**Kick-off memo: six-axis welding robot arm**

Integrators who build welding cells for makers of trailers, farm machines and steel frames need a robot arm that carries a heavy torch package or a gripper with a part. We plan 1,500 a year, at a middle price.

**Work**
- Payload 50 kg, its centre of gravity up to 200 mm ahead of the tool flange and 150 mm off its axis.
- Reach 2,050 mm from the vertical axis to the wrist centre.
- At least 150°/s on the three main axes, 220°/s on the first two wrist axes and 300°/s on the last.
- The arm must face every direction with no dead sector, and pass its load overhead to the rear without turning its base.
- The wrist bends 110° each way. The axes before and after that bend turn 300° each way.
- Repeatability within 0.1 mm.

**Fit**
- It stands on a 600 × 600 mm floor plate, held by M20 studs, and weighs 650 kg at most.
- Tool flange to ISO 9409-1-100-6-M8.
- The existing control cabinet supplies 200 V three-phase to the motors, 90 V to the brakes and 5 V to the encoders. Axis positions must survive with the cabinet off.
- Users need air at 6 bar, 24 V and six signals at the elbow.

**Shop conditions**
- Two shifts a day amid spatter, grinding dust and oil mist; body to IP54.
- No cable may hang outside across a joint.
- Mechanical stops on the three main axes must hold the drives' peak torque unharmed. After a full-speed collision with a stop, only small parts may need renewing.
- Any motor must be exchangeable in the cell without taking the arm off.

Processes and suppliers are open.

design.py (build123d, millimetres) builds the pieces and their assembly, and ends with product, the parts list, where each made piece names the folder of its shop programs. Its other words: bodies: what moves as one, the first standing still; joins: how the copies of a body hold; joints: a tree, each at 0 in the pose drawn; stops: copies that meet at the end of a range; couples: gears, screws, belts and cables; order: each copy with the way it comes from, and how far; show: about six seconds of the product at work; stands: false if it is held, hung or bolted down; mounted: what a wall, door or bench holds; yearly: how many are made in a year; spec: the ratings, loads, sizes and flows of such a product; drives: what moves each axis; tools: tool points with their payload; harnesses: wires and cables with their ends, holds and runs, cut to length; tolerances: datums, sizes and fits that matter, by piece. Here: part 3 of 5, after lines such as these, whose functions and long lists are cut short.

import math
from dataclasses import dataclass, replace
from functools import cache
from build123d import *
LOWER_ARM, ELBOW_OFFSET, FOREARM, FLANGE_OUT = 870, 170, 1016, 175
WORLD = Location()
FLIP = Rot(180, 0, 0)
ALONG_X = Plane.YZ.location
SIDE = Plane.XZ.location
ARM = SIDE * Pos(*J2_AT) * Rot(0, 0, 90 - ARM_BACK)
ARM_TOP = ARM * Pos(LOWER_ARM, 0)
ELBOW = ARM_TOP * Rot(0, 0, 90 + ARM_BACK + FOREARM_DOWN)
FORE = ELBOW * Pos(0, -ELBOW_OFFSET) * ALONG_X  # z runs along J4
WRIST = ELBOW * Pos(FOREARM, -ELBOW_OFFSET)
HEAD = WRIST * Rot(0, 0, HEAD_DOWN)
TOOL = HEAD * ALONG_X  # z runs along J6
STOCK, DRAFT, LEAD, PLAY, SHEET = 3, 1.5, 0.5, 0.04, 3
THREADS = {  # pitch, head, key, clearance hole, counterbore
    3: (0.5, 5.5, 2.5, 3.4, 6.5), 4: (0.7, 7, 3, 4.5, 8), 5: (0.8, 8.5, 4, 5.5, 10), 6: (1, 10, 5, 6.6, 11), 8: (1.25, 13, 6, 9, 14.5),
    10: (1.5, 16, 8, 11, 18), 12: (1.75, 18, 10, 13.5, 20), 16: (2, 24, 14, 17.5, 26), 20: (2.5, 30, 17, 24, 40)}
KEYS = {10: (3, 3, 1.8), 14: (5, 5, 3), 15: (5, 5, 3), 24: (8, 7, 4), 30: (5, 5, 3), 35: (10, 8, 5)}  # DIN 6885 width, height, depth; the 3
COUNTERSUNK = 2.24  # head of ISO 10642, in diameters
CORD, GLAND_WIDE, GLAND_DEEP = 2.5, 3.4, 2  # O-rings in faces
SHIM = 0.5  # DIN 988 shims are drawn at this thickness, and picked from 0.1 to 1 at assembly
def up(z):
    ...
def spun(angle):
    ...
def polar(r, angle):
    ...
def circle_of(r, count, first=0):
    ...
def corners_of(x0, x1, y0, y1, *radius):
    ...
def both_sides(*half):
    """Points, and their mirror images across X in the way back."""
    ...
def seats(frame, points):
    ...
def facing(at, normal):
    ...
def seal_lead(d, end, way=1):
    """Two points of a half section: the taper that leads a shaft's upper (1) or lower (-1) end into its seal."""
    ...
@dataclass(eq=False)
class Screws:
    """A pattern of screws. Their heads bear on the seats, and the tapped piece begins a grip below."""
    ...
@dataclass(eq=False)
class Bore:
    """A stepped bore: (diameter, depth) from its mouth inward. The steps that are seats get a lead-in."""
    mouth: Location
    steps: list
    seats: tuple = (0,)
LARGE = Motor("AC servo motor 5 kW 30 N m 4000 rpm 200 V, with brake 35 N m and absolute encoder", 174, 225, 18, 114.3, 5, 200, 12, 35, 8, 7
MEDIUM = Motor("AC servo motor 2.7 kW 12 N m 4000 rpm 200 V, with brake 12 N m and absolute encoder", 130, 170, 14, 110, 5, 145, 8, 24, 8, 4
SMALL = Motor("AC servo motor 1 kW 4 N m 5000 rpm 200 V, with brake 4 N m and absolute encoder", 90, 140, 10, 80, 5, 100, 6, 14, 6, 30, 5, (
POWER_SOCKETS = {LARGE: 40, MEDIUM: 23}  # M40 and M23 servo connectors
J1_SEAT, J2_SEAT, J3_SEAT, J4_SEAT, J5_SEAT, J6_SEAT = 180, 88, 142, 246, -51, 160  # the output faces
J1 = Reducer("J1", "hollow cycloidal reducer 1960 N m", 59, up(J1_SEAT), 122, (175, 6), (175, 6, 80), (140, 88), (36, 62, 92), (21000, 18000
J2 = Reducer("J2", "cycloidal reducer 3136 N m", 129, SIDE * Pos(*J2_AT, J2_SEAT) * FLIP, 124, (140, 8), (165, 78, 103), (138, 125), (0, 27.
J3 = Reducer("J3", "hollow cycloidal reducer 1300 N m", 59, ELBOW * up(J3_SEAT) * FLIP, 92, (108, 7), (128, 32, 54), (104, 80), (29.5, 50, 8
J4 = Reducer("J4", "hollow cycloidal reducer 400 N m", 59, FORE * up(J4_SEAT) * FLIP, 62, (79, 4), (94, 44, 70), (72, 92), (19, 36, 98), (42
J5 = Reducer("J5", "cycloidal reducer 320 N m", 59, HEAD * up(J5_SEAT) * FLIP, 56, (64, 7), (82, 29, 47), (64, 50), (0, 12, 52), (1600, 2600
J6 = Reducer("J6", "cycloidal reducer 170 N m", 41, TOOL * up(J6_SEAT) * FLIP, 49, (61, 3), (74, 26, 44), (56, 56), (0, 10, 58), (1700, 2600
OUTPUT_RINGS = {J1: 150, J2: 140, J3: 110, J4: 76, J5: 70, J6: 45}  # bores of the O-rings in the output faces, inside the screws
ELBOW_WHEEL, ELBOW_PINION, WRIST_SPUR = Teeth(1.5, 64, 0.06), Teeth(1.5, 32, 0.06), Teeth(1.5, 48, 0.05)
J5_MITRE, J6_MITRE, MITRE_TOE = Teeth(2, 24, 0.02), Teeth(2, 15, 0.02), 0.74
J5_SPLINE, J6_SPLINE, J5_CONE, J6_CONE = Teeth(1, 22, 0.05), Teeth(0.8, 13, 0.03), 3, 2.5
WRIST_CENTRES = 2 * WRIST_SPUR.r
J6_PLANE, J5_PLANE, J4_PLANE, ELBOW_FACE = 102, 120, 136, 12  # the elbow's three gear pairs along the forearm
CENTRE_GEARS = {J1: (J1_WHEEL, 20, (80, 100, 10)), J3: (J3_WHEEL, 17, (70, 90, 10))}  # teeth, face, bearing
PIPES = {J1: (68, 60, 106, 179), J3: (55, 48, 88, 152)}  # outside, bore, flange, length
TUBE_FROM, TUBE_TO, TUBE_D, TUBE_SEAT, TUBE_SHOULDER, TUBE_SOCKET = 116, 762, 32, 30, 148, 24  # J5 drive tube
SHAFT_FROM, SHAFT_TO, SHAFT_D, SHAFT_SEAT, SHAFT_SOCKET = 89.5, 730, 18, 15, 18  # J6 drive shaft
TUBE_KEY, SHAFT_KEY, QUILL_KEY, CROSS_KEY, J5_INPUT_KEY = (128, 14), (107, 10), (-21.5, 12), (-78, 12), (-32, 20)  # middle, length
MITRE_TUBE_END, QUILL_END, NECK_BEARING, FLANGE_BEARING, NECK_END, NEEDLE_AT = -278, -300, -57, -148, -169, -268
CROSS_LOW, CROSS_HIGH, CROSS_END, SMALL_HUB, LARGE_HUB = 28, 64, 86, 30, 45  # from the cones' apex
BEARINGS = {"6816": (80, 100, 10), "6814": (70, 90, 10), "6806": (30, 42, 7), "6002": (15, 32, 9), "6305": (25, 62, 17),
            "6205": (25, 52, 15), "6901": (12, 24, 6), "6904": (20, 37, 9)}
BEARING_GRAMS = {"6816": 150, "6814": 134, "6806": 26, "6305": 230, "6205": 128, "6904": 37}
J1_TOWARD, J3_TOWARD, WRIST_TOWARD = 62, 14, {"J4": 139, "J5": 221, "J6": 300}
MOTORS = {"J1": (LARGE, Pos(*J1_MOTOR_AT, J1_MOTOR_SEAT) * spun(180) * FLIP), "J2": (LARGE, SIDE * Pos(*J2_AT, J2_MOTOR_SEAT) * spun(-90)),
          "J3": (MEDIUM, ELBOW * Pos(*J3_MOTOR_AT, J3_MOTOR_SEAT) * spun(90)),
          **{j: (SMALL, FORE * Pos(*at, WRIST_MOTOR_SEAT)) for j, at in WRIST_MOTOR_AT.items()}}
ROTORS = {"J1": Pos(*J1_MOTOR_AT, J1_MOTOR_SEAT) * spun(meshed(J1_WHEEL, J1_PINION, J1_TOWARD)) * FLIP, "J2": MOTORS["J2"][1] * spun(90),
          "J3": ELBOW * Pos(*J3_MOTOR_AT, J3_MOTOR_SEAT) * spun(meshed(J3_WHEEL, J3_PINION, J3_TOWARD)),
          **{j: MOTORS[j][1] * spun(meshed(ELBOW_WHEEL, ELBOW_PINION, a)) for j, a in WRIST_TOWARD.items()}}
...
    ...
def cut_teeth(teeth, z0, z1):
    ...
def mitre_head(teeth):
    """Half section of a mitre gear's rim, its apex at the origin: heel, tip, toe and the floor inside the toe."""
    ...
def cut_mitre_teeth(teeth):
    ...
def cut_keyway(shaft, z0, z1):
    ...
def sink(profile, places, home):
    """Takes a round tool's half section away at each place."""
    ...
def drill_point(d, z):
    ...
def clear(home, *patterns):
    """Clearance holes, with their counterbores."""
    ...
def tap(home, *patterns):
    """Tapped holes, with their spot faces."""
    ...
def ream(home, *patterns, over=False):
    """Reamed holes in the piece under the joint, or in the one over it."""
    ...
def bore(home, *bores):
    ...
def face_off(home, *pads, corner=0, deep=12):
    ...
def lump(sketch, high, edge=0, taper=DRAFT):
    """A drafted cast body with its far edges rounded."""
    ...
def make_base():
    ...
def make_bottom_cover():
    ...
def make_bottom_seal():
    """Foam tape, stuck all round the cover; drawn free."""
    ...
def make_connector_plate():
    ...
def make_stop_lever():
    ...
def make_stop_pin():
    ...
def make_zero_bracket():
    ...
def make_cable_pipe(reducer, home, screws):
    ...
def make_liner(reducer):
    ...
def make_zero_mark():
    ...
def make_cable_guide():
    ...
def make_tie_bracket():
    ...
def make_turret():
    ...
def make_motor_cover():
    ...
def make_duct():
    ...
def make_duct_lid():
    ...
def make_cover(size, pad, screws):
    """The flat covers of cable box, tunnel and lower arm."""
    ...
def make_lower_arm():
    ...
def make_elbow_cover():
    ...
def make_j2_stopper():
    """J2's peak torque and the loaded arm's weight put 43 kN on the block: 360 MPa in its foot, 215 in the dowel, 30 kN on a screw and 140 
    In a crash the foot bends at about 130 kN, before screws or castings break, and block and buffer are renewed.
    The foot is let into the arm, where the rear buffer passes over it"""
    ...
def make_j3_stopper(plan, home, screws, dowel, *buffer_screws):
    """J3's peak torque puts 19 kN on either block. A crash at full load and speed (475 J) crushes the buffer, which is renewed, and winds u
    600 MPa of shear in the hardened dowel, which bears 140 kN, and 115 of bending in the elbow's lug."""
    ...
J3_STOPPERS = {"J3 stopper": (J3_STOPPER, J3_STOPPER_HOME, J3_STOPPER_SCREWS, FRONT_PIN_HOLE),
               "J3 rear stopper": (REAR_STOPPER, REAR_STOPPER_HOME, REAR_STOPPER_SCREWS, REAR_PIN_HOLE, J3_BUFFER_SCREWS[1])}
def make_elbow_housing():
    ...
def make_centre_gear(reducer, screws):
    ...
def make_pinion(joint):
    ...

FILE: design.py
def washer_section(motor):
    (d, thick), hole = motor.washer, THREADS[motor.end_screw][3]
    return [(hole / 2, 0), (d / 2, 0, -LEAD), (d / 2, thick), (hole / 2, thick)]


ELBOW_GEARS = {
    "J4": [(20, 0), (ELBOW_WHEEL.tip, 0, -LEAD), (ELBOW_WHEEL.tip, ELBOW_FACE, -LEAD), (41, ELBOW_FACE), (41, ELBOW_FACE + 3), (J4.input[1], ELBOW_FACE + 3, -LEAD),
           (J4.input[1], ELBOW_FACE), (21, ELBOW_FACE, -LEAD), (21, 5), (20, 5)],
    "J5": [(TUBE_SEAT / 2, 0), (ELBOW_WHEEL.tip, 0, -LEAD), (ELBOW_WHEEL.tip, ELBOW_FACE, -LEAD), (19.5, ELBOW_FACE), (19.5, 18.5), (17, 21), (TUBE_SEAT / 2, 21, -LEAD)],
    "J6": [(SHAFT_SEAT / 2, -1), (10.2, -1), (11.2, 0), (ELBOW_WHEEL.tip, 0, -LEAD), (ELBOW_WHEEL.tip, ELBOW_FACE, -LEAD), (SHAFT_SEAT / 2, ELBOW_FACE, -LEAD)]}
ELBOW_GEAR_SHAFTS = {"J5": TUBE_SEAT, "J6": SHAFT_SEAT}
RETAINER_ROOM, KEY_HOLE = (13, 29, 6), 8  # in the J6 gear: radii and depth of the ring groove over the retainer, and the holes for its screws


def make_elbow_gear(joint):
    with BuildPart() as gear:
        revolve(section(ELBOW_GEARS[joint]), Axis.Z)
        cut_teeth(ELBOW_WHEEL, 0, ELBOW_FACE)
        if joint in ELBOW_GEAR_SHAFTS:
            cut_keyway(ELBOW_GEAR_SHAFTS[joint], -2, 21)
        else:
            clear(FORE * up(J4_PLANE), J4_GEAR_SCREWS)
        if joint == "J6":
            revolve(section(corners_of(*RETAINER_ROOM[:2], 0, RETAINER_ROOM[2])), Axis.Z, mode=Mode.SUBTRACT)
            with Locations(*RETAINER_HOLES):
                Hole(KEY_HOLE / 2)
    return gear.part


SHAFT_SEAL, QUILL_SEAL = (SHAFT_D, 24, 3), (12, 16, 3)  # they shut the gap between the nested shafts at the gearbox and at the wrist
SHAFT_SEAL_AT = TUBE_FROM + 3.5
DRIVE_TUBE = [(10, SHAFT_SEAL_AT), (SHAFT_SEAL[1] / 2, SHAFT_SEAL_AT), (SHAFT_SEAL[1] / 2, TUBE_FROM, -LEAD), (TUBE_SEAT / 2, TUBE_FROM, -LEAD), (TUBE_SEAT / 2, TUBE_SHOULDER),
              (TUBE_D / 2, TUBE_SHOULDER), *seal_lead(TUBE_D, TUBE_TO), (10, TUBE_TO, -J5_CONE)]
TUBE_GROOVE, TUBE_RELIEF = (28.6, J5_PLANE - 1.6, 1.6), (25, TUBE_TO - TUBE_SOCKET - 5, 5)  # diameter, from, width
SOCKET_R, SOCKET_DEEP = 4.6, SHAFT_SOCKET + 8
DRIVE_SHAFT = [(0, SHAFT_FROM), (SHAFT_SEAT / 2, SHAFT_FROM, -LEAD), (SHAFT_SEAT / 2, J6_PLANE + ELBOW_FACE), (SHAFT_D / 2, J6_PLANE + ELBOW_FACE), *seal_lead(SHAFT_D, SHAFT_TO), (0, SHAFT_TO)]
SHAFT_BEARING = RETAINER_SEAT - BEARINGS["6002"][2]
SHAFT_GROOVE = (14.3, SHAFT_BEARING - 1.1, 1.1)


def cut_groove(groove, outside):
    d, z, wide = groove
    revolve(section(corners_of(d / 2, outside, z, z + wide)), Axis.Z, mode=Mode.SUBTRACT)


def cut_keyseat(shaft, key):
    with Locations(up(key[0])):
        add(make_key(shaft, key[1]), mode=Mode.SUBTRACT)


def make_drive_tube():
    with BuildPart() as tube:
        revolve(section(DRIVE_TUBE), Axis.Z)
        cut_groove(TUBE_GROOVE, TUBE_D)
        cut_groove(TUBE_RELIEF, 5)
        cut_keyseat(TUBE_SEAT, TUBE_KEY)
        extrude(toothed(J5_SPLINE, up(TUBE_TO) * spun(-90), socket=True), -TUBE_SOCKET, mode=Mode.SUBTRACT)
    return tube.part


def make_retainer():
    with BuildPart() as retainer:
        with BuildSketch():
            Circle(RETAINER[1] / 2)
            Circle(RETAINER[0] / 2, mode=Mode.SUBTRACT)
        extrude(amount=RETAINER[2])
        clear(SHAFT_SEAT_BORE.mouth, RETAINER_SCREWS)
    return retainer.part


def make_drive_shaft():
    with BuildPart() as shaft:
        revolve(section(DRIVE_SHAFT), Axis.Z)
        sink([(0, 0), (SOCKET_R + J6_CONE, 0), (SOCKET_R, -J6_CONE), *drill_point(2 * SOCKET_R, -SOCKET_DEEP)], [up(SHAFT_TO)], WORLD)
        cut_groove(SHAFT_GROOVE, SHAFT_D)
        cut_keyseat(SHAFT_SEAT, SHAFT_KEY)
        extrude(toothed(J6_SPLINE, up(SHAFT_TO) * spun(-90), socket=True), -SHAFT_SOCKET, mode=Mode.SUBTRACT)
    return shaft.part


# ================================================================ forearm
ADAPTER = [(18, J4_SEAT), (J4.carrier, J4_SEAT), (J4.carrier, J4_SEAT - 3, -LEAD), (ADAPTER_R, J4_SEAT - 3, -1), (ADAPTER_R, TUBE_ROOT, -1), (58 - PLAY / 2, TUBE_ROOT),
           (58 - PLAY / 2, TUBE_ROOT + 4, -LEAD), (23.5, TUBE_ROOT + 4, -1), (23.5, TUBE_ROOT - 5), (18, TUBE_ROOT - 5)]


def make_forearm_adapter():
    with BuildPart() as adapter:
        revolve(section(ADAPTER), Axis.Z)
        clear(FORE, J4_OUT)
        tap(FORE, ROOT_SCREWS, J4_OUTLET)
        ream(FORE, J4_DOWEL, over=True)
        ream(FORE, ROOT_DOWEL)
    return adapter.part


@cache
def forearm_casting():
    root, end, inner = TUBE_ROOT + TUBE_FLANGE + 1, TUBE_END - END_FLANGE - 1, TUBE_R - TUBE_WALL
    with BuildPart() as forearm:
        revolve(section([(0, TUBE_ROOT - STOCK), (ROOT_R, TUBE_ROOT - STOCK), (ROOT_R, root, 2), (ROOT_SEAT_R + 1, root + 1.5), (TUBE_R - 1, root + 11, 10), (TUBE_R + 1, 420, 900),
                         (TUBE_R + 1, 736, 20), (42, 776, 40), (42, end - 2, 2), (END_R, end, 2), (END_R, TUBE_END + STOCK), (0, TUBE_END + STOCK)]), Axis.Z)
        for angle in (0, 90):  # four ribs between the wrist's screws
            loft([outline([(0, -wide), (r, -half, 4), (r, half, 4), (0, wide), (-r, half, 4), (-r, -half, 4)], up(z) * spun(angle))
                  for z, r, half, wide in ((738, 55, 7, 14), (end + 4, 59, 8, 16))])
        for z in FOREARM_BOSSES:
            add(lump(outline([(0, -32, 9), (11, -30, 9), (12, 0), (11, 30, 9), (0, 32, 9), (-11, 30, 9), (-12, 0), (-11, -30, 9)], Plane((-44, 0, z), (0, 0, 1), (-1, 0, 0)).location), 26, 2, 3))
        revolve(section([(0, TUBE_ROOT - 4), (inner, TUBE_ROOT - 4), (inner, 732, 20), (34, 772, 30), (34, end - 9, 6), (25, end + 1), (25, TUBE_END + 4), (0, TUBE_END + 4)]), Axis.Z, mode=Mode.SUBTRACT)
    return forearm.part


def make_forearm():
    with BuildPart() as forearm:
        add(forearm_casting())
        face_off(FORE, *FOREARM_ENDS)
        bore(FORE, *FOREARM_BORES)
        cut_groove((2 * ROOT_SEAT_R, TUBE_ROOT + TUBE_FLANGE, 5), ADAPTER_R)
        with BuildSketch(Plane.XY.offset(TUBE_END - END_FLANGE)):
            for group in WRIST_GROUPS:
                SlotArc(Edge.make_three_point_arc(*[polar(SCALLOP_R, group + k * SCALLOP_SWEEP) for k in (-1, 0, 1)]), SCALLOP[0])
        extrude(amount=-SCALLOP[1], mode=Mode.SUBTRACT)
        clear(FORE, ROOT_SCREWS, WRIST_SCREWS)
        tap(FORE, FOREARM_HOLES)
        ream(FORE, ROOT_DOWEL, over=True)
        ream(FORE, WRIST_DOWEL)
    return forearm.part


# ================================================================ wrist
WRIST_SPIGOT = 76 - PLAY


@cache
def wrist_casting():
    back = NECK_END - STOCK
    with BuildPart() as body:
        revolve(section([(0, back), (41, back), (41, WRIST_JOINT - 2), (WRIST_R, WRIST_JOINT - 2), (WRIST_R, WRIST_JOINT + WRIST_FLANGE, 4),
                         (38, -127.5, 6), (30, -118), (0, -118)], ALONG_X), Axis.X)
        neck = section([(-136, -46), (0, -46), (0, 68), (-44, 68, 12), (-70, 46, 20), (-102, 40, 20), (-136, 48)])
        for side in (-1, 1):
            add(lump(neck, side * NECK_HALF, 7, 3))
            add(lump(section([(-71, 36), (-48, 36), (-48, 58), (-71, 55, 3)]), side * 19, 1.5, 3))  # two lands on the neck
            add(lump(section([(-122, 36), (-103, 36), (-103, 43.5, 3), (-122, 43.5)]), side * 14, 1.5, 3))
        revolve(section([(0, J5_SEAT - 5), (DISC_R, J5_SEAT - 5), (DISC_R, -44, 3), (59, -35, 4), (36, -33, 2), (36, 30, 8), (27, 40, 8), (25.5, WRIST_TOP + 2), (0, WRIST_TOP + 2)]), Axis.Z)
        extrude(disc(23, ALONG_X), back, mode=Mode.SUBTRACT)
        revolve(section([(0, -60), (29, -60), (29, 24, 6), (14, 24), (14, 80), (0, 80)]), Axis.Z, mode=Mode.SUBTRACT)
    return body.part


def cut_clip_groove(x):
    extrude(disc(CLIP_GROOVE[0] / 2, Pos(x, 0, CLIP_FROM)), CLIP_GROOVE[1], mode=Mode.SUBTRACT)


def make_wrist_body():
    end = NECK_END
    with BuildPart() as body:
        add(wrist_casting())
        revolve(section([(0, end), (WRIST_SPIGOT / 2 - LEAD, end), (WRIST_SPIGOT / 2, end + LEAD), (WRIST_SPIGOT / 2, WRIST_JOINT), (70, WRIST_JOINT), (70, end - 9), (0, end - 9)], ALONG_X),
                Axis.X, mode=Mode.SUBTRACT)
        face_off(WRIST, WRIST_UNDER, WRIST_OVER)
        bore(WRIST, WRIST_BORE, WRIST_SEAT, CROSS_BORES[0])
        cut_clip_groove(0)
        extrude(disc(NECK_GROOVE[0] / 2, ALONG_X * up(NECK_GROOVE[1])), NECK_GROOVE[2], mode=Mode.SUBTRACT)
        with BuildSketch(Plane.XY.offset(J5_SEAT + J5_OUT.grip)):
            for start, stop in J5_POCKETS:
                SlotArc(Edge.make_three_point_arc(*[polar(J5_CIRCLE, a) for a in (start, (start + stop) / 2, stop)]), J5_POCKET_WIDE)
        extrude(amount=12, mode=Mode.SUBTRACT)
        clear(WRIST, J5_OUT)
        tap(WRIST, WRIST_SCREWS, *WRIST_WAYS)
        ream(WRIST, WRIST_DOWEL, over=True)
        ream(WRIST, J5_DOWEL)
    return body.part


@cache
def head_casting():
    front = HEAD_FRONT + 2
    with BuildPart() as head:
        # a cone and a wedge, which leave the neck room to swing 125 degrees each way
        revolve(section([(0, 50), (12, 50, 4), (62, 85, 6), (66, 94, 2), (HEAD_RING, 95, 3), (HEAD_RING, front), (0, front)], ALONG_X), Axis.X)
        extrude(keyhole(23, [(68, -37, 6), (111, -37, 4), (111, 37, 4), (68, 37, 6)], centre=(WRIST_CENTRES, 0)), HEAD_PAD + 2)
        add(lump(keyhole(HEAD_R - 1, [(62, -70, 40), (108, -68, 14), (108, 68, 14), (62, 70, 40)], up(HEAD_NEAR - 1)), -36, 6, 0))
        extrude(outline(both_sides((68, 38), (85, 62, 6), (104, 62, 6)), up(HEAD_NEAR - 2)), 40)
        extrude(disc(HEAD_R, up(HEAD_NEAR)), HEAD_FAR - 2 - HEAD_NEAR)
        revolve(section([(0, -101), (80, -101), (80, -82), (62, -82), (62, HEAD_NEAR - 2), (DISC_R + 2, HEAD_NEAR - 2), (DISC_R + 2, -42), (60, -31), (0, -31)]), Axis.Z, mode=Mode.SUBTRACT)
        revolve(section([(0, 78), (16, 78), (16, 105), (54, 105), (54, front), (0, front)], ALONG_X), Axis.X, mode=Mode.SUBTRACT)
    return head.part


def make_head():
    with BuildPart() as head:
        add(head_casting())
        face_off(HEAD, HEAD_BACK, HEAD_SIDE, HEAD_FACE)
        bore(HEAD, J5_REGISTER, J6_REGISTER, CROSS_BORES[1])
        cut_clip_groove(WRIST_CENTRES)
        tap(HEAD, J5_CASE, J6_CASE, GEAR_CASE_SCREWS, *HEAD_WAYS)
        ream(HEAD, *GEAR_CASE_DOWELS)
    return head.part


def make_gear_case():
    with BuildPart() as case:
        extrude(outline(GEAR_CASE, up(HEAD_PAD)), GEAR_TOP - HEAD_PAD)
        bore(HEAD, *GEAR_ROOMS)
        clear(HEAD, GEAR_CASE_SCREWS)
        tap(HEAD, WRIST_COVER_SCREWS, J6_INLET)
        ream(HEAD, *GEAR_CASE_DOWELS, over=True)
    return case.part


def make_wrist_cover():
    with BuildPart() as cover:
        extrude(outline(GEAR_CASE), SHEET)
        clear(HEAD * up(GEAR_TOP + GASKET), WRIST_COVER_SCREWS)
    return cover.part


def make_wrist_gasket():
    with BuildPart() as gasket:
        with BuildSketch():
            add(outline(GEAR_CASE))
            with Locations((0, 0), (WRIST_CENTRES, 0)):
                Circle(GEAR_ROOM / 2 + LEAD, mode=Mode.SUBTRACT)
        extrude(amount=GASKET_FREE)
        clear(HEAD * up(GEAR_TOP), WRIST_COVER_SCREWS)
    return gasket.part


J5_CAP = [(0, 7), (62.5, 7), (65, 4), (65, 0, -LEAD), (HEAD_R, 0, -LEAD), (HEAD_R, CAP_THICK, -2), (69, CAP_THICK), (64, CAP_THICK + 5), (16, CAP_THICK + 5),
          (12, CAP_BOSS), (0, CAP_BOSS)]
TOOL_FLANGE = [(0, J6_SEAT), (J6.carrier, J6_SEAT), (J6.carrier, J6_SEAT - 2, -LEAD), (FLANGE_D / 2, J6_SEAT - 2, -LEAD), (FLANGE_D / 2, FLANGE_OUT, -1),
               (FLANGE_RECESS / 2, FLANGE_OUT, -LEAD), (FLANGE_RECESS / 2, FLANGE_OUT - RECESS_DEEP), (0, FLANGE_OUT - RECESS_DEEP)]


def make_j5_cap():
    with BuildPart() as cap:
        revolve(section(J5_CAP), Axis.Z)
        clear(CAP_HOME, J5_CASE)
        tap(CAP_HOME, J5_OUTLET)
    return cap.part


def make_tool_flange():
    with BuildPart() as flange:
        revolve(section(TOOL_FLANGE), Axis.Z)
        clear(TOOL, J6_OUT)
        tap(TOOL, TOOL_HOLES, J6_OUTLET)
        ream(TOOL, TOOL_PIN)
        ream(TOOL, J6_DOWEL, over=True)
    return flange.part


# ---------------------------------------------------------------- the wrist's gears and shafts
# A shim behind each mitre gear sets its cone, and one under each circlip takes up the end play.
MITRE_TUBE_SPLINE, QUILL_SPLINE, QUILL_CREST = 22, 17, 5.6  # the quill's teeth are topped, to pass under its seal's lip

J5_HEEL, *_, J5_FLOOR = J5_RIM = mitre_head(J5_MITRE)
J6_HEEL, *_, J6_FLOOR = J6_RIM = mitre_head(J6_MITRE)
MITRE_TUBE = [(8, MITRE_TUBE_END, -LEAD), (J5_SPLINE.tip, MITRE_TUBE_END, -2), (J5_SPLINE.tip, NECK_END - 1.5), (12.5, NECK_END), (12.5, NECK_BEARING + 15),
              (16, NECK_BEARING + 15), (16, J5_HEEL[1]), *J5_RIM, (12, J5_FLOOR[1], -LEAD), (12, -SMALL_HUB - 6), (10, -SMALL_HUB - 6), (10, -SMALL_HUB - 9), (7, -SMALL_HUB - 9),
              (7, NEEDLE_AT + 10), (8, NEEDLE_AT + 10)]
MITRE_TUBE_GROOVES = [(23.9, FLANGE_BEARING - SHIM - 1.2, 1.3), (19.2, MITRE_TUBE_END + MITRE_TUBE_SPLINE, 12)]
SNAP_GROOVE = (24.8, -SMALL_HUB - 0.1, 1.3)  # its ring holds the quill's bearing in the tube
QUILL_SCREW, J6_INPUT_SCREW = MITRE_SCREWS = [Screws(f"{name} screw", 4, 8, 1.5, [home * up(J6_FLOOR[1] + 1)]) for name, home in (("Quill", NECK), ("J6 input", J6_WHEEL_MITRE))]
QUILL = [(0, QUILL_END), (QUILL_CREST, QUILL_END, -1), (QUILL_CREST, QUILL_END + QUILL_SPLINE + 10), (6, QUILL_END + QUILL_SPLINE + 11.5), (6, -SMALL_HUB), (5, -SMALL_HUB),
         (5, J6_FLOOR[1] - 0.5, -LEAD), (0, J6_FLOOR[1] - 0.5)]
QUILL_GROOVES = [(11.5, -SMALL_HUB - 7.1, 1.1), (8.2, QUILL_END + QUILL_SPLINE, 10)]
LARGE_MITRE = [(7, SHIM - LARGE_HUB, -LEAD), (15, SHIM - LARGE_HUB, -LEAD), (15, J5_HEEL[1]), *J5_RIM, (7, J5_FLOOR[1])]
SMALL_MITRE = [(5, SHIM - SMALL_HUB, -LEAD), (7.8, SHIM - SMALL_HUB), (10, -SMALL_HUB + 2), (10, J6_HEEL[1]), *J6_RIM, (5, J6_FLOOR[1])]
CROSS_SHAFT = [(0, -CROSS_END), (7.5, -CROSS_END, -LEAD), (7.5, -CROSS_HIGH + 0.5), (10, -CROSS_HIGH + 0.5, -LEAD), (10, SHIM - CROSS_LOW), (12, SHIM - CROSS_LOW), (12, J6_HEEL[1]), *J6_RIM, (0, J6_FLOOR[1])]
SPUR_FROM, SPUR_TO = GEAR_FLOOR + 1, GEAR_TOP - 1
SPUR_GEAR = [(7.5, CROSS_HIGH, -LEAD), *seal_lead(25, CROSS_HIGH, -1), (12.5, SPUR_FROM - 1), (13.5, SPUR_FROM), (WRIST_SPUR.tip, SPUR_FROM, -LEAD), (WRIST_SPUR.tip, SPUR_TO, -LEAD),
             (10.5, SPUR_TO, -LEAD), (10.5, CROSS_END + 0.5), (7.5, CROSS_END + 0.5)]
SPACERS = {"Neck": (25.2, 32, NECK_BEARING - FLANGE_BEARING - 17 - SHIM), "Cross": (20.2, 25, CROSS_HIGH - CROSS_LOW - 18)}  # bore, outside, length


def make_mitre_tube():
    with BuildPart() as tube:
        revolve(section(MITRE_TUBE), Axis.Z)
        for groove in MITRE_TUBE_GROOVES:
            cut_groove(groove, 14)
        cut_groove(SNAP_GROOVE, 5)
        cut_teeth(J5_SPLINE, MITRE_TUBE_END, MITRE_TUBE_END + MITRE_TUBE_SPLINE)
        cut_mitre_teeth(J5_MITRE)
    return tube.part


def make_quill():
    with BuildPart() as quill:
        revolve(section(QUILL), Axis.Z)
        for groove in QUILL_GROOVES:
            cut_groove(groove, 7)
        cut_teeth(J6_SPLINE, QUILL_END, QUILL_END + QUILL_SPLINE)
        cut_keyseat(10, QUILL_KEY)
        tap(NECK, QUILL_SCREW)
    return quill.part


def mitre_gear(profile, teeth, shaft, set_screw=None):
    with BuildPart() as gear:
        revolve(section(profile), Axis.Z)
        cut_mitre_teeth(teeth)
        cut_keyway(shaft, profile[0][1], profile[-1][1])
        if set_screw:
            extrude(disc(2, set_screw), -set_screw.position.Y, mode=Mode.SUBTRACT)
    return gear.part


@cache
def make_small_mitre():
    return mitre_gear(SMALL_MITRE, J6_MITRE, 10)


def make_large_mitre():
    return mitre_gear(LARGE_MITRE, J5_MITRE, 14, LARGE_SET)


def make_cross_shaft():
    with BuildPart() as shaft:
        revolve(section(CROSS_SHAFT), Axis.Z)
        cut_mitre_teeth(J6_MITRE)
        cut_keyseat(15, CROSS_KEY)
        tap(CROSS_AXES[0] * FLIP, SPUR_SCREWS)
    return shaft.part


def make_spur_gear():
    with BuildPart() as gear:
        revolve(section(SPUR_GEAR), Axis.Z)
        cut_teeth(WRIST_SPUR, SPUR_FROM, SPUR_TO)
        cut_keyway(15, CROSS_HIGH, SPUR_TO)
    return gear.part


def spacer_section(which):
    hole, outside, long = SPACERS[which]
    return corners_of(hole / 2, outside / 2, 0, long, -0.3)


def make_spacer(which):
    with BuildPart() as spacer:
        revolve(section(spacer_section(which)), Axis.Z)
    return spacer.part


# ================================================================ bought parts
def hexagon(across, on=WORLD):
    return outline(circle_of(across / math.sqrt(3), 6), on)


@cache
def make_ring(hole, outside, wide, edge=0.3):
    with BuildPart() as ring:
        revolve(section(corners_of(hole / 2, outside / 2, 0, wide, *[-edge] * bool(edge))), Axis.Z)
    return ring.part


@cache
def make_bearing_ring(number, outer):
    hole, outside, wide = BEARINGS[number]
    race, ball = hole + 0.32 * (outside - hole), (outside - hole) / 7
    with BuildPart() as ring:
        add(make_ring(race + 0.1, outside, wide, LEAD) if outer else make_ring(hole, race, wide, LEAD))
        if number in BEARING_GRAMS:
            with Locations(up(wide / 2)):
                Torus(race / 2, ball + 0.03 * outer, mode=Mode.SUBTRACT if outer else Mode.ADD)
    return ring.part


def make_needle_cup():
    with BuildPart() as cup:
        add(make_ring(12.6, 16.03, 10))
        cut_groove((15, 0.8, 8.4), 5)
    return cup.part


@cache
def make_lip_seal(shaft, outside, wide):
    """Drawn free: the shaft spreads the lip."""
    with BuildPart() as seal:
        r, neck, lip = outside / 2 + 0.1, shaft / 2 + 1, shaft / 2 - min(0.9, 0.06 * (outside - shaft))
        revolve(section([(neck, 0), (r, 0, -LEAD), (r, wide, -LEAD), (r - 1.2, wide), (r - 1.2, 1.5), (neck + 1, 1.5), (neck + 1, wide - 1), (lip, wide - 1), (lip, wide - 2)]), Axis.Z)
    return seal.part


def make_sealing_ring(shaft, outside, wide):
    """A needle bearing's slim seal, drawn free."""
    with BuildPart() as seal:
        r, neck, lip = outside / 2 + 0.1, shaft / 2 + 0.4, shaft / 2 - 0.06 * (outside - shaft)
        revolve(section([(neck, 0), (r, 0, -0.3), (r, wide), (r - 0.6, wide), (r - 0.9, wide / 2), (neck, wide - 0.3), (lip, wide - 0.6), (lip, wide - 1.2)]), Axis.Z)
    return seal.part


def make_v_ring():
    """Free, its bore is 90 and its width 11: the collar stretches it, and the hub bends its lip back. Drawn between free and fitted"""
    with BuildPart() as seal:
        seat, lip = COLLAR_D / 2, V_RING_FITTED + 0.9
        r, rim = seat - 1.2, seat + V_RING_HIGH
        revolve(section([(r, 0), (rim, 0), (rim, V_RING_BODY - 3), (seat + 1.2, V_RING_BODY - 1), (rim, V_RING_FITTED), (rim - 0.7, lip), (r, V_RING_BODY)]), Axis.Z)
    return seal.part


@cache
def make_circlip(hole, outside, thick):
    with BuildPart() as clip:
        revolve(section(corners_of(hole / 2, outside / 2, 0, thick)), Axis.Z, 325)
    return clip.part


@cache
def make_o_ring(hole):
    with BuildPart() as ring:
        Torus((hole + CORD) / 2, CORD / 2)
    return ring.part


@cache
def make_key(shaft, long):
    wide, high, deep = KEYS[shaft]
    with BuildPart() as key:
        with BuildSketch(Plane.YZ.offset(shaft / 2 - deep)):
            SlotOverall(long, wide, rotation=90)
        extrude(amount=high)
    return key.part


@cache
def make_screw(d, length):
    _, head, key, *_ = THREADS[d]
    with BuildPart() as screw:
        revolve(section([(0, -length), (d / 2, -length, -0.5), (d / 2, 0), (head / 2, 0), (head / 2, d, -d / 10), (0, d)]), Axis.Z)
        extrude(hexagon(key, up(d)), -0.55 * d, mode=Mode.SUBTRACT)
    return screw.part


@cache
def make_countersunk_screw(d, length):
    head = COUNTERSUNK * d / 2
    with BuildPart() as screw:
        revolve(section([(0, -length), (d / 2, -length, -0.4), (d / 2, d / 2 - head), (head, 0), (0, 0)]), Axis.Z)
        extrude(hexagon(THREADS[d][2] - 0.5), -0.45 * d, mode=Mode.SUBTRACT)
    return screw.part


@cache
def make_set_screw(d, length):
    with BuildPart() as screw:
        revolve(section([(0, -length), (d / 2, -length, -0.5), (d / 2, 0), (0, 0)]), Axis.Z)
        extrude(hexagon(d / 2), -length / 2, mode=Mode.SUBTRACT)
    return screw.part


@cache
def make_dowel(d, length, kind):
    with BuildPart() as dowel:
        shank, head = d / 2 + 0.015, d / 2 - 0.01  # the shank is pressed in, the head slides
        skin = [(d / 2, 0, -0.6), (d / 2, length, -0.6)] if kind == "plain" else [(shank, 0, -0.6), (shank, length / 2), (head, length / 2), (head, length, -0.6)]
        revolve(section([(0, 0), *skin, (0, length)]), Axis.Z)
        for side in (-d, d) * (kind == "diamond"):
            extrude(outline(both_sides((0.14 * side, 0.55 * d), (0.35 * side, 0))[::-1] + [(side, d), (side, -d)], up(length / 2)), length, mode=Mode.SUBTRACT)
    return dowel.part


def screws(pattern, make=make_screw):
    return [seat * make(pattern.d, pattern.length) for seat in pattern.seats]


def dowels(pins):
    return [seat * up(-pins.length / 2) * make_dowel(pins.d, pins.length, pins.kind) for seat in pins.seats]


def cut_gland(hole, z0):
    r = (hole + CORD) / 2
    revolve(section(corners_of(r - GLAND_WIDE / 2, r + GLAND_WIDE / 2, z0, z0 + GLAND_DEEP)), Axis.Z, mode=Mode.SUBTRACT)


def motor_sockets(m):
    """Mouths of the power and the encoder socket: on the side of the larger motors, on the back of the small ones."""
    back = -m.long - m.cap[1]
    if m is SMALL:
        return [Pos(0, y, back - 6) * FLIP for y in (-14, 14)]
    return [facing((m.side / 2 + 14, 0, -0.38 * m.long), (1, 0, 0)), facing((m.cap[0] / 2 + 8, 0, back + m.cap[1] / 2), (1, 0, 0))]


def motor_gland(m):
    """Bore of the O-ring: its groove is in the flange of the larger motors, and in the pilot's end of the small ones."""
    return m.pilot - 12 if m is SMALL else round(m.pilot) + 6


def motor_gland_floor(m):
    return (m.pilot_high + PILOT_GAP) * (m is SMALL) - GLAND_DEEP


def brake_from(m):
    return -m.flange - m.rotor[1] - 16


def motor_bearings(m, home=WORLD):
    return [home * up(z) * make_ring(m.shaft + 6.04, m.shaft + 26, 6) for z in (1 - m.flange, 1 - m.long)]


@cache
def make_motor_stator(m):
    air, journal = m.rotor[0] / 2 + 0.8, m.shaft / 2 + 3.05
    cut = m.side - (m.circle / 2 - THREADS[m.screw][1] / 2 - 1.5) * math.sqrt(2)  # the corners leave the key its way to the screws
    with BuildPart() as stator:
        extrude(slab(m.side, m.side, -m.side / 16), -m.flange)
        extrude(slab(m.side - 4, m.side - 4, 4 - cut), -m.long)
        extrude(slab(m.side, m.side, -cut, up(brake_from(m))), -m.long - brake_from(m))
        revolve(section([(0, 0), ((m.pilot - PLAY) / 2, 0), ((m.pilot - PLAY) / 2, m.pilot_high, -LEAD), (0, m.pilot_high)]), Axis.Z)
        revolve(section([(0, 9), (journal, 9), (journal, -m.flange), (air, -m.flange), (air, 8 - m.long), (journal, 8 - m.long), (journal, -m.long), (0, -m.long)]), Axis.Z, mode=Mode.SUBTRACT)
        add(motor_bearings(m), mode=Mode.SUBTRACT)
        with Locations(*m.holes):
            Hole(THREADS[m.screw][3] / 2)
        cut_gland(motor_gland(m), motor_gland_floor(m))
        if m in POWER_SOCKETS:
            extrude(slab(POWER_SOCKETS[m] + 11, POWER_SOCKETS[m] + 11, 4, motor_sockets(m)[0] * up(-11)), -6)
            extrude(disc(POWER_SOCKETS[m] / 2, motor_sockets(m)[0]), -12)
    return stator.part


@cache
def make_motor_rotor(m):
    journal, drum, front = m.shaft / 2 + 3, m.rotor[0] / 2, -m.flange - 6
    brake = brake_from(m)
    with BuildPart() as rotor:
        revolve(section([(0, m.shaft_end), (m.shaft / 2, m.shaft_end, -LEAD), (m.shaft / 2, m.collar), (journal, m.collar), (journal, front), (drum, front), (drum, front - m.rotor[1]),
                         (journal, front - m.rotor[1]), (journal, brake + 4), (drum - 3, brake + 4), (drum - 3, brake + 0.2), (journal, brake + 0.2), (journal, -m.long - 10), (0, -m.long - 10)]), Axis.Z)
        with Locations(up((m.collar + m.shaft_end) / 2)):
            add(make_key(m.shaft, m.shaft_end - m.collar - 6))
        extrude(disc(m.end_screw / 2, up(m.shaft_end)), -2.5 * m.end_screw, mode=Mode.SUBTRACT)
    return rotor.part


@cache
def make_motor_brake(m):
    with BuildPart() as brake:
        revolve(section(corners_of(m.shaft / 2 + 5, m.rotor[0] / 2 + 0.8, 8 - m.long, brake_from(m))), Axis.Z)
    return brake.part


@cache
def make_motor_encoder(m):
    with BuildPart() as cap:
        add(lump(slab(m.cap[0], m.cap[0], m.cap[0] / 2.6, up(-m.long)), -m.cap[1], 5, 2))
        extrude(disc(m.shaft / 2 + 4, up(-m.long)), -12, mode=Mode.SUBTRACT)
        for mouth in motor_sockets(m)[m is not SMALL:]:
            extrude(slab(22, 14, 1, mouth) if m is SMALL else disc(7, mouth), -11)
    return cap.part


def reducer_gland(r):
    """Bore of the O-ring in the case's flange, and the floor and mouth of its groove."""
    if r is J5:
        return 2 * r.body[0] + 4, r.flange[1] + GLAND_DEEP, r.flange[1]
    return 2 * r.spigot[0] + 6, r.flange[2] - GLAND_DEEP, r.flange[2]


OUTPUTS = {J1: (J1_DOWEL, J1_OUT), J2: (J2_DOWEL, J2_OUTER, J2_INNER), J3: (J3_DOWEL, J3_OUT), J4: (J4_DOWEL, J4_OUT), J5: (J5_DOWEL, J5_OUT), J6: (J6_DOWEL, J6_OUT)}
CASES = {J1: J1_CASE, J2: J2_CASE, J3: J3_CASE, J4: J4_CASE, J5: J5_CASE, J6: J6_CASE}
INPUT_SCREWS = {J1: J1_GEAR_SCREWS, J3: J3_GEAR_SCREWS, J4: J4_GEAR_SCREWS}


def main_bearings_at(r):
    return max(s.drilled for s in OUTPUTS[r][1:]) + 5, r.spigot[1] - 2 * r.gap - 2


def eccentric_at(r):
    return main_bearings_at(r)[0] + 2


def add_eccentric(r, on=WORLD):
    add(on * up(eccentric_at(r)) * make_ring(2 * r.input[1] - 2, 2 * r.input[1] + 8, 8))


def cut_grease_windows(at):
    with PolarLocations(at, 3, 90):
        Hole(5)


def make_reducer_case(r):
    with BuildPart() as case:
        for outside, z0, z1 in ((r.body[0] - PLAY / 2, r.body[1], r.flange[2] - 1), r.flange, (r.spigot[0] - PLAY / 2, r.flange[1] + 1, r.spigot[1])):
            revolve(section([(r.carrier + r.gap, z0), (outside, z0, -1), (outside, z1, -1), (r.carrier + r.gap, z1)]), Axis.Z)
        if r is J5:  # its back plate carries the input shaft's far end
            revolve(section(corners_of(r.input[1] + 0.05, r.spigot[0] - 2, r.spigot[1] - LEAD, r.input[2] + 1)), Axis.Z)
            cut_gland(reducer_gland(r)[0], r.flange[2] - GLAND_DEEP)
            cut_grease_windows(r.input[1] + 7)
        hole, *levels = reducer_gland(r)
        cut_gland(hole, min(levels))
        clear(r.home, CASES[r])
        if r is J3:  # jacking holes
            with Locations(*circle_of(118, 2, 124)):
                Hole(4)
    return case.part


def make_reducer_carrier(r):
    with BuildPart() as carrier:
        revolve(section([(r.input[1] + 0.05, 0), (r.carrier - PLAY / 2, 0, -LEAD), (r.carrier - PLAY / 2, r.spigot[1] - 1), (r.input[1] + 0.05, r.spigot[1] - 1)]), Axis.Z)
        for z in main_bearings_at(r):
            cut_groove((2 * (r.carrier - r.gap) - 0.1, z - 0.05, 2 * r.gap + 0.1), r.carrier)
        cut_groove((2 * r.input[1] + 8.2, eccentric_at(r) - 0.05, 8.1), r.input[1])
        if r not in INPUT_SCREWS:
            cut_grease_windows(r.input[1] + 4)
        cut_gland(OUTPUT_RINGS[r], 0)
        ream(r.home, OUTPUTS[r][0], over=r is J5)
        tap(r.home, *OUTPUTS[r][1:])
    return carrier.part


def main_bearings(r):
    return [r.home * up(z) * make_ring(2 * (r.carrier - r.gap), 2 * (r.carrier + r.gap), 2 * r.gap) for z in main_bearings_at(r)]


def output_seal(r):
    return r.home * up(r.body[1]) * make_lip_seal(2 * r.carrier - PLAY, 2 * (r.carrier + r.gap), 7)


def case_o_ring(r):
    hole, floor, mouth = reducer_gland(r)
    return r.home * up((floor + mouth) / 2) * make_o_ring(hole)


def face_o_ring(face, hole):
    """In a gland that lies on the +z side of that face."""
    return face * up(GLAND_DEEP / 2) * make_o_ring(hole)


def motor_o_ring(joint):
    m, home = MOTORS[joint]
    return home * up(motor_gland_floor(m) + GLAND_DEEP / 2) * make_o_ring(motor_gland(m))


def make_hollow_input(r):
    hole, outside, end = r.input
    with BuildPart() as sleeve:
        revolve(section([(hole, 2), (outside, 2), (outside, end, -LEAD), (hole, end)]), Axis.Z)
        add_eccentric(r)
        if r in CENTRE_GEARS:
            bore(WORLD, Bore(up(end), [(2 * hole + 12, 4)]))
        tap(r.home, INPUT_SCREWS[r])
    return sleeve.part


def make_j2_input():
    _, outside, end = J2.input
    floor = end + LARGE.collar - LARGE.shaft_end
    with BuildPart() as gear:
        revolve(section([(7.5, 2), (outside, 2), (outside, end - 1), (LARGE.shaft / 2, end - 1, -LEAD), (LARGE.shaft / 2, floor), (4.5, floor), (4.5, 18), (7.5, 18)]), Axis.Z)
        cut_keyway(LARGE.shaft, floor, end)
        add_eccentric(J2)
    return gear.part


def make_stub_input(r, home, shaft, hub, floor, key):
    """The input shaft of a wrist reducer, measured like its mitre gear from the cones' apex."""
    face = home.inverse() * r.home
    end = (face * up(r.input[2] if r is J5 else 3)).position.Z
    with BuildPart() as stub:
        revolve(section([(0, floor - 0.5), (shaft / 2, floor - 0.5, -LEAD), (shaft / 2, -hub), (r.input[1], -hub), (r.input[1], end), (0, end)]), Axis.Z)
        add_eccentric(r, face)
        cut_keyseat(shaft, key)
        if r is J6:
            tap(home, J6_INPUT_SCREW)
    return stub.part


@cache
def make_end_washer(m):
    with BuildPart() as washer:
        revolve(section(washer_section(m)), Axis.Z)
    return washer.part


def make_lifting_eye():
    with BuildPart() as eye:
        revolve(section([(0, -EYES.length), (6, -EYES.length, -1), (6, 0), (15, 0), (15, 5, 2), (9, 12), (0, 12)]), Axis.Z)
        with Locations(up(27) * SIDE):
            Torus(21, 6)
    return eye.part


def make_anchor_stud():
    with BuildPart() as stud:
        revolve(section([(0, -62), (10, -62), (10, 0, -1.5), (0, 0)]), Axis.Z)
    return stud.part


@cache
def make_nut(d, across, high):
    with BuildPart() as nut:
        extrude(hexagon(across), high)
        revolve(section([(d / 2, 0), (0.6 * across, 0, -across / 10), (0.6 * across, high, -across / 10), (d / 2, high)]), Axis.Z, mode=Mode.INTERSECT)
    return nut.part


def make_stop_pivot():
    with BuildPart() as pivot:
        shoulder = (STOP_SHOULDER - PLAY) / 2
        revolve(section([(0, -STOP_SCREW.length), (10, -STOP_SCREW.length, -1), (10, 0), (shoulder, 0), (shoulder, 40), (18, 40), (18, 56, -1), (0, 56)]), Axis.Z)
        extrude(hexagon(12, up(56)), -10, mode=Mode.SUBTRACT)
    return pivot.part


def make_round_buffer():
    with BuildPart() as buffer:
        revolve(section([(0, -BUFFERS.length), (5, -BUFFERS.length, -0.5), (5, 0), (24, 0), (24, 25, 4), (0, 25)]), Axis.Z)
    return buffer.part


@cache
def make_flat_buffer(plate):
    """The pad, or the steel plate that it is bonded to. The screws' heads lie flush in the plate, so the whole pad gives."""
    long, wide, high, thick = J3_PAD
    with BuildPart() as buffer:
        add(lump(slab(long, wide, 2), thick, 0, 0) if plate else lump(slab(long, wide, 2, up(thick)), high - thick, 1.5, 0))
        s = J3_BUFFER_SCREWS[0]
        hole, head = THREADS[s.d][3] / 2, COUNTERSUNK * s.d / 2
        sink([(0, high), (head + LEAD, high), (head + LEAD, 0), (head, 0), (hole, hole - head), (hole, -thick), (0, -thick)], s.seats, J3_BUFFERS[0])
    return buffer.part


@cache
def make_collar_plug():
    with BuildPart() as plug:
        revolve(section([(0, -12), (6, -12, -0.5), (6, 0), (8.5, 0), (8.5, 5, -0.5), (0, 5)]), Axis.Z)
        extrude(hexagon(6, up(5)), -7, mode=Mode.SUBTRACT)
    return plug.part


@cache
def make_grease_nipple():
    with BuildPart() as nipple:
        revolve(section([(1, -8), (5, -8, -0.5), (5, 0), (3, 5), (2.2, 9), (3.3, 11, 1), (2, 13), (1, 13)]), Axis.Z)
        extrude(hexagon(11), 4)
    return nipple.part


def make_connector():
    """Bulkhead housing of size 16 B with its insert and two locking levers."""
    with BuildPart() as housing:
        extrude(slab(43, 113, 4), 4)
        extrude(slab(41, 94, 5), 27)
        extrude(slab(SOCKET_CUT[0] - 1, SOCKET_CUT[1] - 2, 3), -PLATE - 6)
        extrude(slab(34, 84, 3, up(27)), -10, mode=Mode.SUBTRACT)
        for side in (-1, 1):
            extrude(outline([(side * 30, 12, 2), (side * 36, 8, 2), (side * 46, 28), (side * 46, 42, 2), (side * 41, 42, 2), (side * 40, 29)], ALONG_X), 23.5, both=True)
        with Locations(*SOCKET_HOLES):
            Hole(2.25)
    return housing.part


def make_battery_box():
    with BuildPart() as box:
        extrude(slab(BATTERY_BOX + 4, 102, 6), 9)
        extrude(slab(BATTERY_BOX, BATTERY_BOX, 8), -56)
        for at in CELLS:
            extrude(disc(17.3, Pos(*at, 9)), -61.5, mode=Mode.SUBTRACT)
        clear(PANEL * Pos(*BATTERY_AT), BATTERY_SCREWS)
        with Locations(*LID_HOLES):
            Hole(2)
    return box.part


def make_battery_lid():
    with BuildPart() as lid:
        extrude(outline([(x * side, y * side, 3) for side in (1, -1) for x, y in ((41, -40), (41, 40), (12, 40), (8, 51), (-8, 51), (-12, 40))]), 4)
        clear(PANEL * Pos(*BATTERY_AT, 9), BATTERY_LID_SCREWS)
    return lid.part


def make_cell():
    with BuildPart() as cell:
        revolve(section([(0, 0), (17.1, 0, 1), (17.1, 60, 1), (4.5, 60), (4.5, 61.5), (0, 61.5)]), Axis.Z)
    return cell.part


def make_board_post():
    with BuildPart() as post:
        extrude(hexagon(5.5), BOARD_LIFT)
        extrude(disc(1.5), -BOARD_POSTS.length)
        extrude(disc(1.5, up(BOARD_LIFT)), -7, mode=Mode.SUBTRACT)
    return post.part


def make_junction_board():
    with BuildPart() as board:
        extrude(slab(*BOARD[:2], 0), BOARD[2])
        with Locations(*BOARD_HOLES):
            Hole(1.6)
    return board.part


BULKHEAD = 18  # how far a bulkhead fitting reaches behind its flange


@cache
def make_bulkhead(d, hole):
    """Air coupling, cable gland or round socket that a nut holds in a plate."""
    with BuildPart() as fitting:
        revolve(section([(0, -BULKHEAD), (d / 2, -BULKHEAD, -0.5), (d / 2, 14), (d / 2 + 2, 14), (d / 2 + 2, 24, -1), (0, 24)]), Axis.Z)
        extrude(hexagon(d + 5), 8)
        Hole(hole / 2)
    return fitting.part


def make_grommet(hole, seat, wall):
    with BuildPart() as grommet:
        r = seat / 2
        revolve(section([(hole / 2, 3), (r + 3, 3, 2), (r + 3, 0), (r, 0), (r, -wall), (r + 1, -wall), (r - 0.5, -wall - 3), (hole / 2, -wall - 3)]), Axis.Z)
        if not hole:
            extrude(disc(r - 2.5, up(3)), -2.5, taper=20, mode=Mode.SUBTRACT)
    return grommet.part


# ================================================================ assembly
CROSS_HOMES = [axis * FLIP for axis in CROSS_AXES]
BEARING_PLACES = {"6816": [up(294)], "6814": [ELBOW * up(27)], "6806": [FORE * up(TUBE_SHOULDER - 7)], "6002": [FORE * up(SHAFT_BEARING)], "6305": [NECK * up(FLANGE_BEARING)],
                  "6205": [NECK * up(NECK_BEARING)], "6901": [NECK * up(-SMALL_HUB - 6)], "6904": [axis * up(z) for axis in CROSS_AXES for z in (CROSS_LOW, CROSS_HIGH - 9)]}
AIR_FITTINGS = [(PANEL * Pos(*AIR_AT), PLATE), (OUTLET * Pos(*TOOL_AIR_AT, SHEET), SHEET)]
TOOL_SOCKET, J3_GLAND = seats(OUTLET * up(SHEET), [TOOL_SOCKET_AT, J3_GLAND_AT])
FITTINGS = {"Grease nipple": (J1_INLET, J2_INLET, J3_INLET, GEARBOX_INLET), "Collar plug": (J1_VENT, J2_OUTLET, J1_OUTLET),
            "Grease plug": (GEARBOX_PLUG, J2_KEY_HOLE, J3_VENT, *WRIST_WAYS, *HEAD_WAYS, J3_OUTLET, J4_OUTLET, J5_OUTLET, J6_INLET, J6_OUTLET)}
SHIMS = {  # bore, outside, places
    "Small mitre shim": (10, 16, [home * up(-SMALL_HUB) for home in (NECK, J6_WHEEL_MITRE)]), "Large mitre shim": (14, 20, [J5_WHEEL_MITRE * up(-LARGE_HUB)]),
    "Cross shaft shim": (20, 26, [axis * up(CROSS_LOW - SHIM) for axis in CROSS_AXES]), "Cross bearing shim": (27, 37, [axis * up(CROSS_HIGH) for axis in CROSS_AXES]),
    "Neck shim": (25, 35, [NECK * up(FLANGE_BEARING + z) for z in (17, -SHIM)]), "Neck bearing shim": (50, 62, [NECK * up(FLANGE_BEARING - SHIM)])}
MITRE_WASHER, TOOTHED_WASHER, BONDS = (4.3, 12, 1), (6.4, 11, 1), (BASE_BOND, PLATE_BOND, ARM_BOND)
SIZES = {"Large": (LARGE, ("J1", "J2")), "Medium": (MEDIUM, ("J3",)), "Small": (SMALL, ("J4", "J5", "J6"))}

def motors(size, make):
    motor, joints = SIZES[size]
    return [(ROTORS[j] if make is make_motor_rotor else MOTORS[j][1]) * make(motor) for j in joints]


def rotor_bearings(size):
    return [ring for j in SIZES[size][1] for ring in motor_bearings(*MOTORS[j])]


def rings(number, outer):
    return [place * make_bearing_ring(number, outer) for place in BEARING_PLACES[number]]


def shims(name):
    hole, outside, places = SHIMS[name]
    return [place * make_ring(hole + 0.1, outside - 0.2, SHIM, 0) for place in places]


def washers(size, *patterns):
    return [seat * up(-size[2]) * make_ring(*size, 0) for s in patterns for seat in s.seats]


def end_washer(joint):
    motor = MOTORS[joint][0]
    return ROTORS[joint] * up(motor.shaft_end + 1) * make_end_washer(motor)


if __name__ == "__main__":
    eye, stud, connector, cell, post, buffer, bracket = make_lifting_eye(), make_anchor_stud(), make_connector(), make_cell(), make_board_post(), make_round_buffer(), make_tie_bracket()
    cross_shaft, spur_gear, cross_spacer, mark = make_cross_shaft(), make_spur_gear(), make_spacer("Cross"), make_zero_mark()
    assembly = Compound(children=[
        make_base(),  # Base-1
        *[seat * up(35) * stud for seat in ANCHORS.seats],  # Anchor stud
        *[seat * make_ring(21, 37, 3) for seat in ANCHORS.seats],  # Anchor washer
        *[seat * up(3) * make_nut(20, 30, 18) for seat in ANCHORS.seats],  # Anchor nut
        *[seat * eye for seat in EYES.seats],  # Lifting eye
        *screws(EARTH_SCREW),  # Earth screw
        *screws(GUTTER_SCREWS),  # Gutter screw
        REAR * make_connector_plate(),  # Connector plate-1
        *screws(PLATE_SCREWS),  # Connector plate screw
        up(FLOOR_SEAT - SHEET) * make_bottom_cover(),  # Bottom cover-1
        up(FLOOR_SEAT) * make_bottom_seal(),  # Bottom seal-1
        *screws(FLOOR_SCREWS),  # Bottom cover screw
        *screws(BASE_BOND),  # Base earth screw
        *screws(PLATE_BOND),  # Plate earth screw
        *screws(ARM_BOND),  # Arm earth screw
        *washers(TOOTHED_WASHER, *BONDS),  # Toothed washer
        PANEL * Pos(*POWER_AT) * connector,  # Power connector-1
        PANEL * Pos(*SIGNAL_AT) * connector,  # Signal connector-1
        *screws(SOCKET_SCREWS),  # Connector screw
        *[place * make_bulkhead(14, 6) for place, _ in AIR_FITTINGS],  # Air coupling
        *[place * up(-wall - 5) * make_nut(14, 19, 5) for place, wall in AIR_FITTINGS],  # Air coupling nut
        PANEL * Pos(*BATTERY_AT) * make_battery_box(),  # Battery box-1
        *screws(BATTERY_SCREWS),  # Battery box screw
        *[seat * cell for seat in seats(PANEL * Pos(*BATTERY_AT, -52.5), CELLS)],  # Cell
        PANEL * Pos(*BATTERY_AT, 9) * make_battery_lid(),  # Battery lid-1
        *screws(BATTERY_LID_SCREWS),  # Battery lid screw
        *[seat * post for seat in BOARD_POSTS.seats],  # Board post
        BOARD_HOME * make_junction_board(),  # Junction board-1
        *screws(BOARD_SCREWS),  # Board screw
        STOP_HOME * up(0.1) * make_stop_lever(),  # Stop lever-1
        STOP_HOME * Pos(STOP_LONG, 0, 0.1) * make_stop_pin(),  # Stop pin-1
        STOP_SCREW.seats[0] * make_stop_pivot(),  # Stop pivot-1
        ZERO_HOME * make_zero_bracket(),  # Zero bracket-1
        *screws(ZERO_SCREWS),  # Zero bracket screw
        *[place * mark for _, place in MARKS],  # Zero mark
        *[home * bracket for home in BRACKETS.values()],  # Tie bracket
        *[screw for pattern in BRACKET_SCREWS.values() for screw in screws(pattern)],  # Tie bracket screw

        *motors("Large", make_motor_stator),  # Large motor stator
        *motors("Large", make_motor_rotor),  # Large motor rotor
        *rotor_bearings("Large"),  # Large motor bearing
        *motors("Large", make_motor_brake),  # Large motor brake
        *motors("Large", make_motor_encoder),  # Large motor encoder
        *motors("Medium", make_motor_stator),  # Medium motor stator
        *motors("Medium", make_motor_rotor),  # Medium motor rotor
        *rotor_bearings("Medium"),  # Medium motor bearing
        *motors("Medium", make_motor_brake),  # Medium motor brake
        *motors("Medium", make_motor_encoder),  # Medium motor encoder
        *motors("Small", make_motor_stator),  # Small motor stator
        *motors("Small", make_motor_rotor),  # Small motor rotor
        *rotor_bearings("Small"),  # Small motor bearing
        *motors("Small", make_motor_brake),  # Small motor brake
        *motors("Small", make_motor_encoder),  # Small motor encoder
        *[motor_o_ring(j) for j in ("J1", "J2")],  # Large motor O-ring
        motor_o_ring("J3"),  # Medium motor O-ring-1
        *[motor_o_ring(j) for j in WRIST_TOWARD],  # Small motor O-ring
        *[way.seats[0] * make_grease_nipple() for way in FITTINGS["Grease nipple"]],  # Grease nipple
        *[way.seats[0] * make_set_screw(way.d, way.length) for way in FITTINGS["Grease plug"]],  # Grease plug
        *[way.seats[0] * make_collar_plug() for way in FITTINGS["Collar plug"]],  # Collar plug

        J1.home * make_reducer_case(J1),  # J1 reducer case-1
        J1.home * make_reducer_carrier(J1),  # J1 reducer carrier-1
        J1.home * make_hollow_input(J1),  # J1 reducer input-1
        *main_bearings(J1),  # J1 main bearing
        output_seal(J1),  # J1 output seal-1
        case_o_ring(J1),  # J1 O-ring-1
        face_o_ring(J1.home, OUTPUT_RINGS[J1]),  # J1 output O-ring-1
        *screws(J1_CASE),  # J1 case screw
        *screws(J1_OUT),  # J1 output screw
        *dowels(J1_DOWEL),  # J1 dowel
        J1.home * up(J1.input[2]) * make_centre_gear(J1, J1_GEAR_SCREWS),  # J1 centre gear-1
        *screws(J1_GEAR_SCREWS),  # J1 centre gear screw
        *rings("6816", False),  # Bearing 6816 inner ring
        *rings("6816", True),  # Bearing 6816 outer ring
        J1_PIPE_HOME * make_cable_pipe(J1, J1_PIPE_HOME, J1_PIPE_SCREWS),  # J1 cable pipe-1
        J1_PIPE_HOME * make_liner(J1),  # J1 pipe liner-1
        *screws(J1_PIPE_SCREWS),  # J1 pipe screw
        face_o_ring(J1_PIPE_HOME, PIPES[J1][0]),  # J1 pipe O-ring-1
        up(317) * FLIP * make_lip_seal(68 - PLAY, 90, 10),  # J1 pipe seal-1
        ROTORS["J1"] * make_pinion("J1"),  # J1 pinion-1
        end_washer("J1"),  # Large end washer-1
        *screws(END_SCREWS["J1"]),  # J1 pinion screw
        *screws(MOTOR_SCREWS["J1"]),  # J1 motor screw

        make_turret(),  # Turret-1
        *[seat * buffer for seat in BUFFERS.seats],  # J2 buffer
        *[seat * up(-BUFFERS.grip) * FLIP * make_nut(10, 16, 8.4) for seat in BUFFERS.seats],  # Buffer nut
        MOTOR_GROMMET * make_grommet(20, 32, 10),  # Turret grommet-1
        make_motor_cover(),  # Motor cover-1
        *screws(MOTOR_COVER_SCREWS),  # Motor cover screw
        BOX_PAD.seat * make_cover(BOX_COVER, BOX_PAD, BOX_SCREWS),  # Box cover-1
        *screws(BOX_SCREWS),  # Box cover screw
        TUNNEL_PAD.seat * make_cover(TUNNEL_COVER, TUNNEL_PAD, TUNNEL_SCREWS),  # Tunnel cover-1
        *screws(TUNNEL_SCREWS),  # Tunnel cover screw
        SIDE * make_duct(),  # Cable duct-1
        DUCT_GROMMET * make_grommet(72, 81.4, 6),  # Duct grommet-1
        DUCT_SEAL * make_v_ring(),  # Duct seal-1
        *screws(DUCT_SCREWS),  # Duct screw
        SIDE * make_duct_lid(),  # Duct lid-1
        *screws(DUCT_LID_SCREWS),  # Duct lid screw

        J2.home * make_reducer_case(J2),  # J2 reducer case-1
        J2.home * make_reducer_carrier(J2),  # J2 reducer carrier-1
        J2.home * make_j2_input(),  # J2 reducer input-1
        *main_bearings(J2),  # J2 main bearing
        output_seal(J2),  # J2 output seal-1
        case_o_ring(J2),  # J2 O-ring-1
        face_o_ring(J2.home, OUTPUT_RINGS[J2]),  # J2 output O-ring-1
        *screws(J2_CASE),  # J2 case screw
        *screws(J2_OUTER),  # J2 outer screw
        *screws(J2_INNER),  # J2 inner screw
        *dowels(J2_DOWEL),  # J2 dowel
        *screws(END_SCREWS["J2"]),  # J2 input screw
        *screws(MOTOR_SCREWS["J2"]),  # J2 motor screw

        ARM * make_lower_arm(),  # Lower arm-1
        GUIDE_HOME * make_cable_guide(),  # Cable guide-1
        *screws(GUIDE_SCREWS),  # Cable guide screw
        ARM_PAD.seat * make_cover(ARM_COVER, ARM_PAD, ARM_COVER_SCREWS),  # Arm cover-1
        *screws(ARM_COVER_SCREWS),  # Arm cover screw
        ARM_TOP * up(TOP_FACE) * make_elbow_cover(),  # Elbow cover-1
        *screws(ELBOW_COVER_SCREWS),  # Elbow cover screw
        *screws(BLANK_SCREWS),  # Blanking screw
        ARM_TOP * Pos(*ELBOW_PLUG_AT, TOP_FACE + SHEET) * make_grommet(0, 16, SHEET),  # Blanking plug-1
        J2_STOPPER_HOME * make_j2_stopper(),  # J2 stopper-1
        *screws(J2_STOPPER_SCREWS),  # J2 stopper screw
        *dowels(J2_STOPPER_DOWEL),  # J2 stopper dowel
        J3_STOPPER_HOME * make_j3_stopper(*J3_STOPPERS["J3 stopper"]),  # J3 stopper-1
        *screws(J3_STOPPER_SCREWS),  # J3 stopper screw
        *dowels(J3_STOPPER_DOWEL),  # J3 stopper dowel
        REAR_STOPPER_HOME * make_j3_stopper(*J3_STOPPERS["J3 rear stopper"]),  # J3 rear stopper-1
        *screws(REAR_STOPPER_SCREWS),  # J3 rear stopper screw
        *dowels(REAR_STOPPER_DOWEL),  # J3 rear stopper dowel

        J3.home * make_reducer_case(J3),  # J3 reducer case-1
        J3.home * make_reducer_carrier(J3),  # J3 reducer carrier-1
        J3.home * make_hollow_input(J3),  # J3 reducer input-1
        *main_bearings(J3),  # J3 main bearing
        output_seal(J3),  # J3 output seal-1
        case_o_ring(J3),  # J3 O-ring-1
        face_o_ring(J3.home, OUTPUT_RINGS[J3]),  # J3 output O-ring-1
        *screws(J3_CASE),  # J3 case screw
        *screws(J3_OUT),  # J3 output screw
        *dowels(J3_DOWEL),  # J3 dowel
        J3.home * up(J3.input[2]) * make_centre_gear(J3, J3_GEAR_SCREWS),  # J3 centre gear-1
        *screws(J3_GEAR_SCREWS),  # J3 centre gear screw
        *rings("6814", False),  # Bearing 6814 inner ring
        *rings("6814", True),  # Bearing 6814 outer ring
        J3_PIPE_HOME * make_cable_pipe(J3, J3_PIPE_HOME, J3_PIPE_SCREWS),  # J3 cable pipe-1
        J3_PIPE_HOME * make_liner(J3),  # J3 pipe liner-1
        *screws(J3_PIPE_SCREWS),  # J3 pipe screw
        face_o_ring(J3_PIPE_HOME, PIPES[J3][0]),  # J3 pipe O-ring-1
        ELBOW * up(16) * make_lip_seal(55 - PLAY, 72, 8),  # J3 pipe seal-1
        ROTORS["J3"] * make_pinion("J3"),  # J3 pinion-1
        end_washer("J3"),  # Medium end washer-1
        *screws(END_SCREWS["J3"]),  # J3 pinion screw
        *screws(MOTOR_SCREWS["J3"]),  # J3 motor screw

        ELBOW * make_elbow_housing(),  # Elbow housing-1
        *[home * make_flat_buffer(False) for home in J3_BUFFERS],  # J3 buffer
        *[home * make_flat_buffer(True) for home in J3_BUFFERS],  # J3 buffer plate
        *screws(J3_BUFFER_SCREWS[0], make_countersunk_screw),  # Front buffer screw
        *screws(J3_BUFFER_SCREWS[1], make_countersunk_screw),  # Rear buffer screw
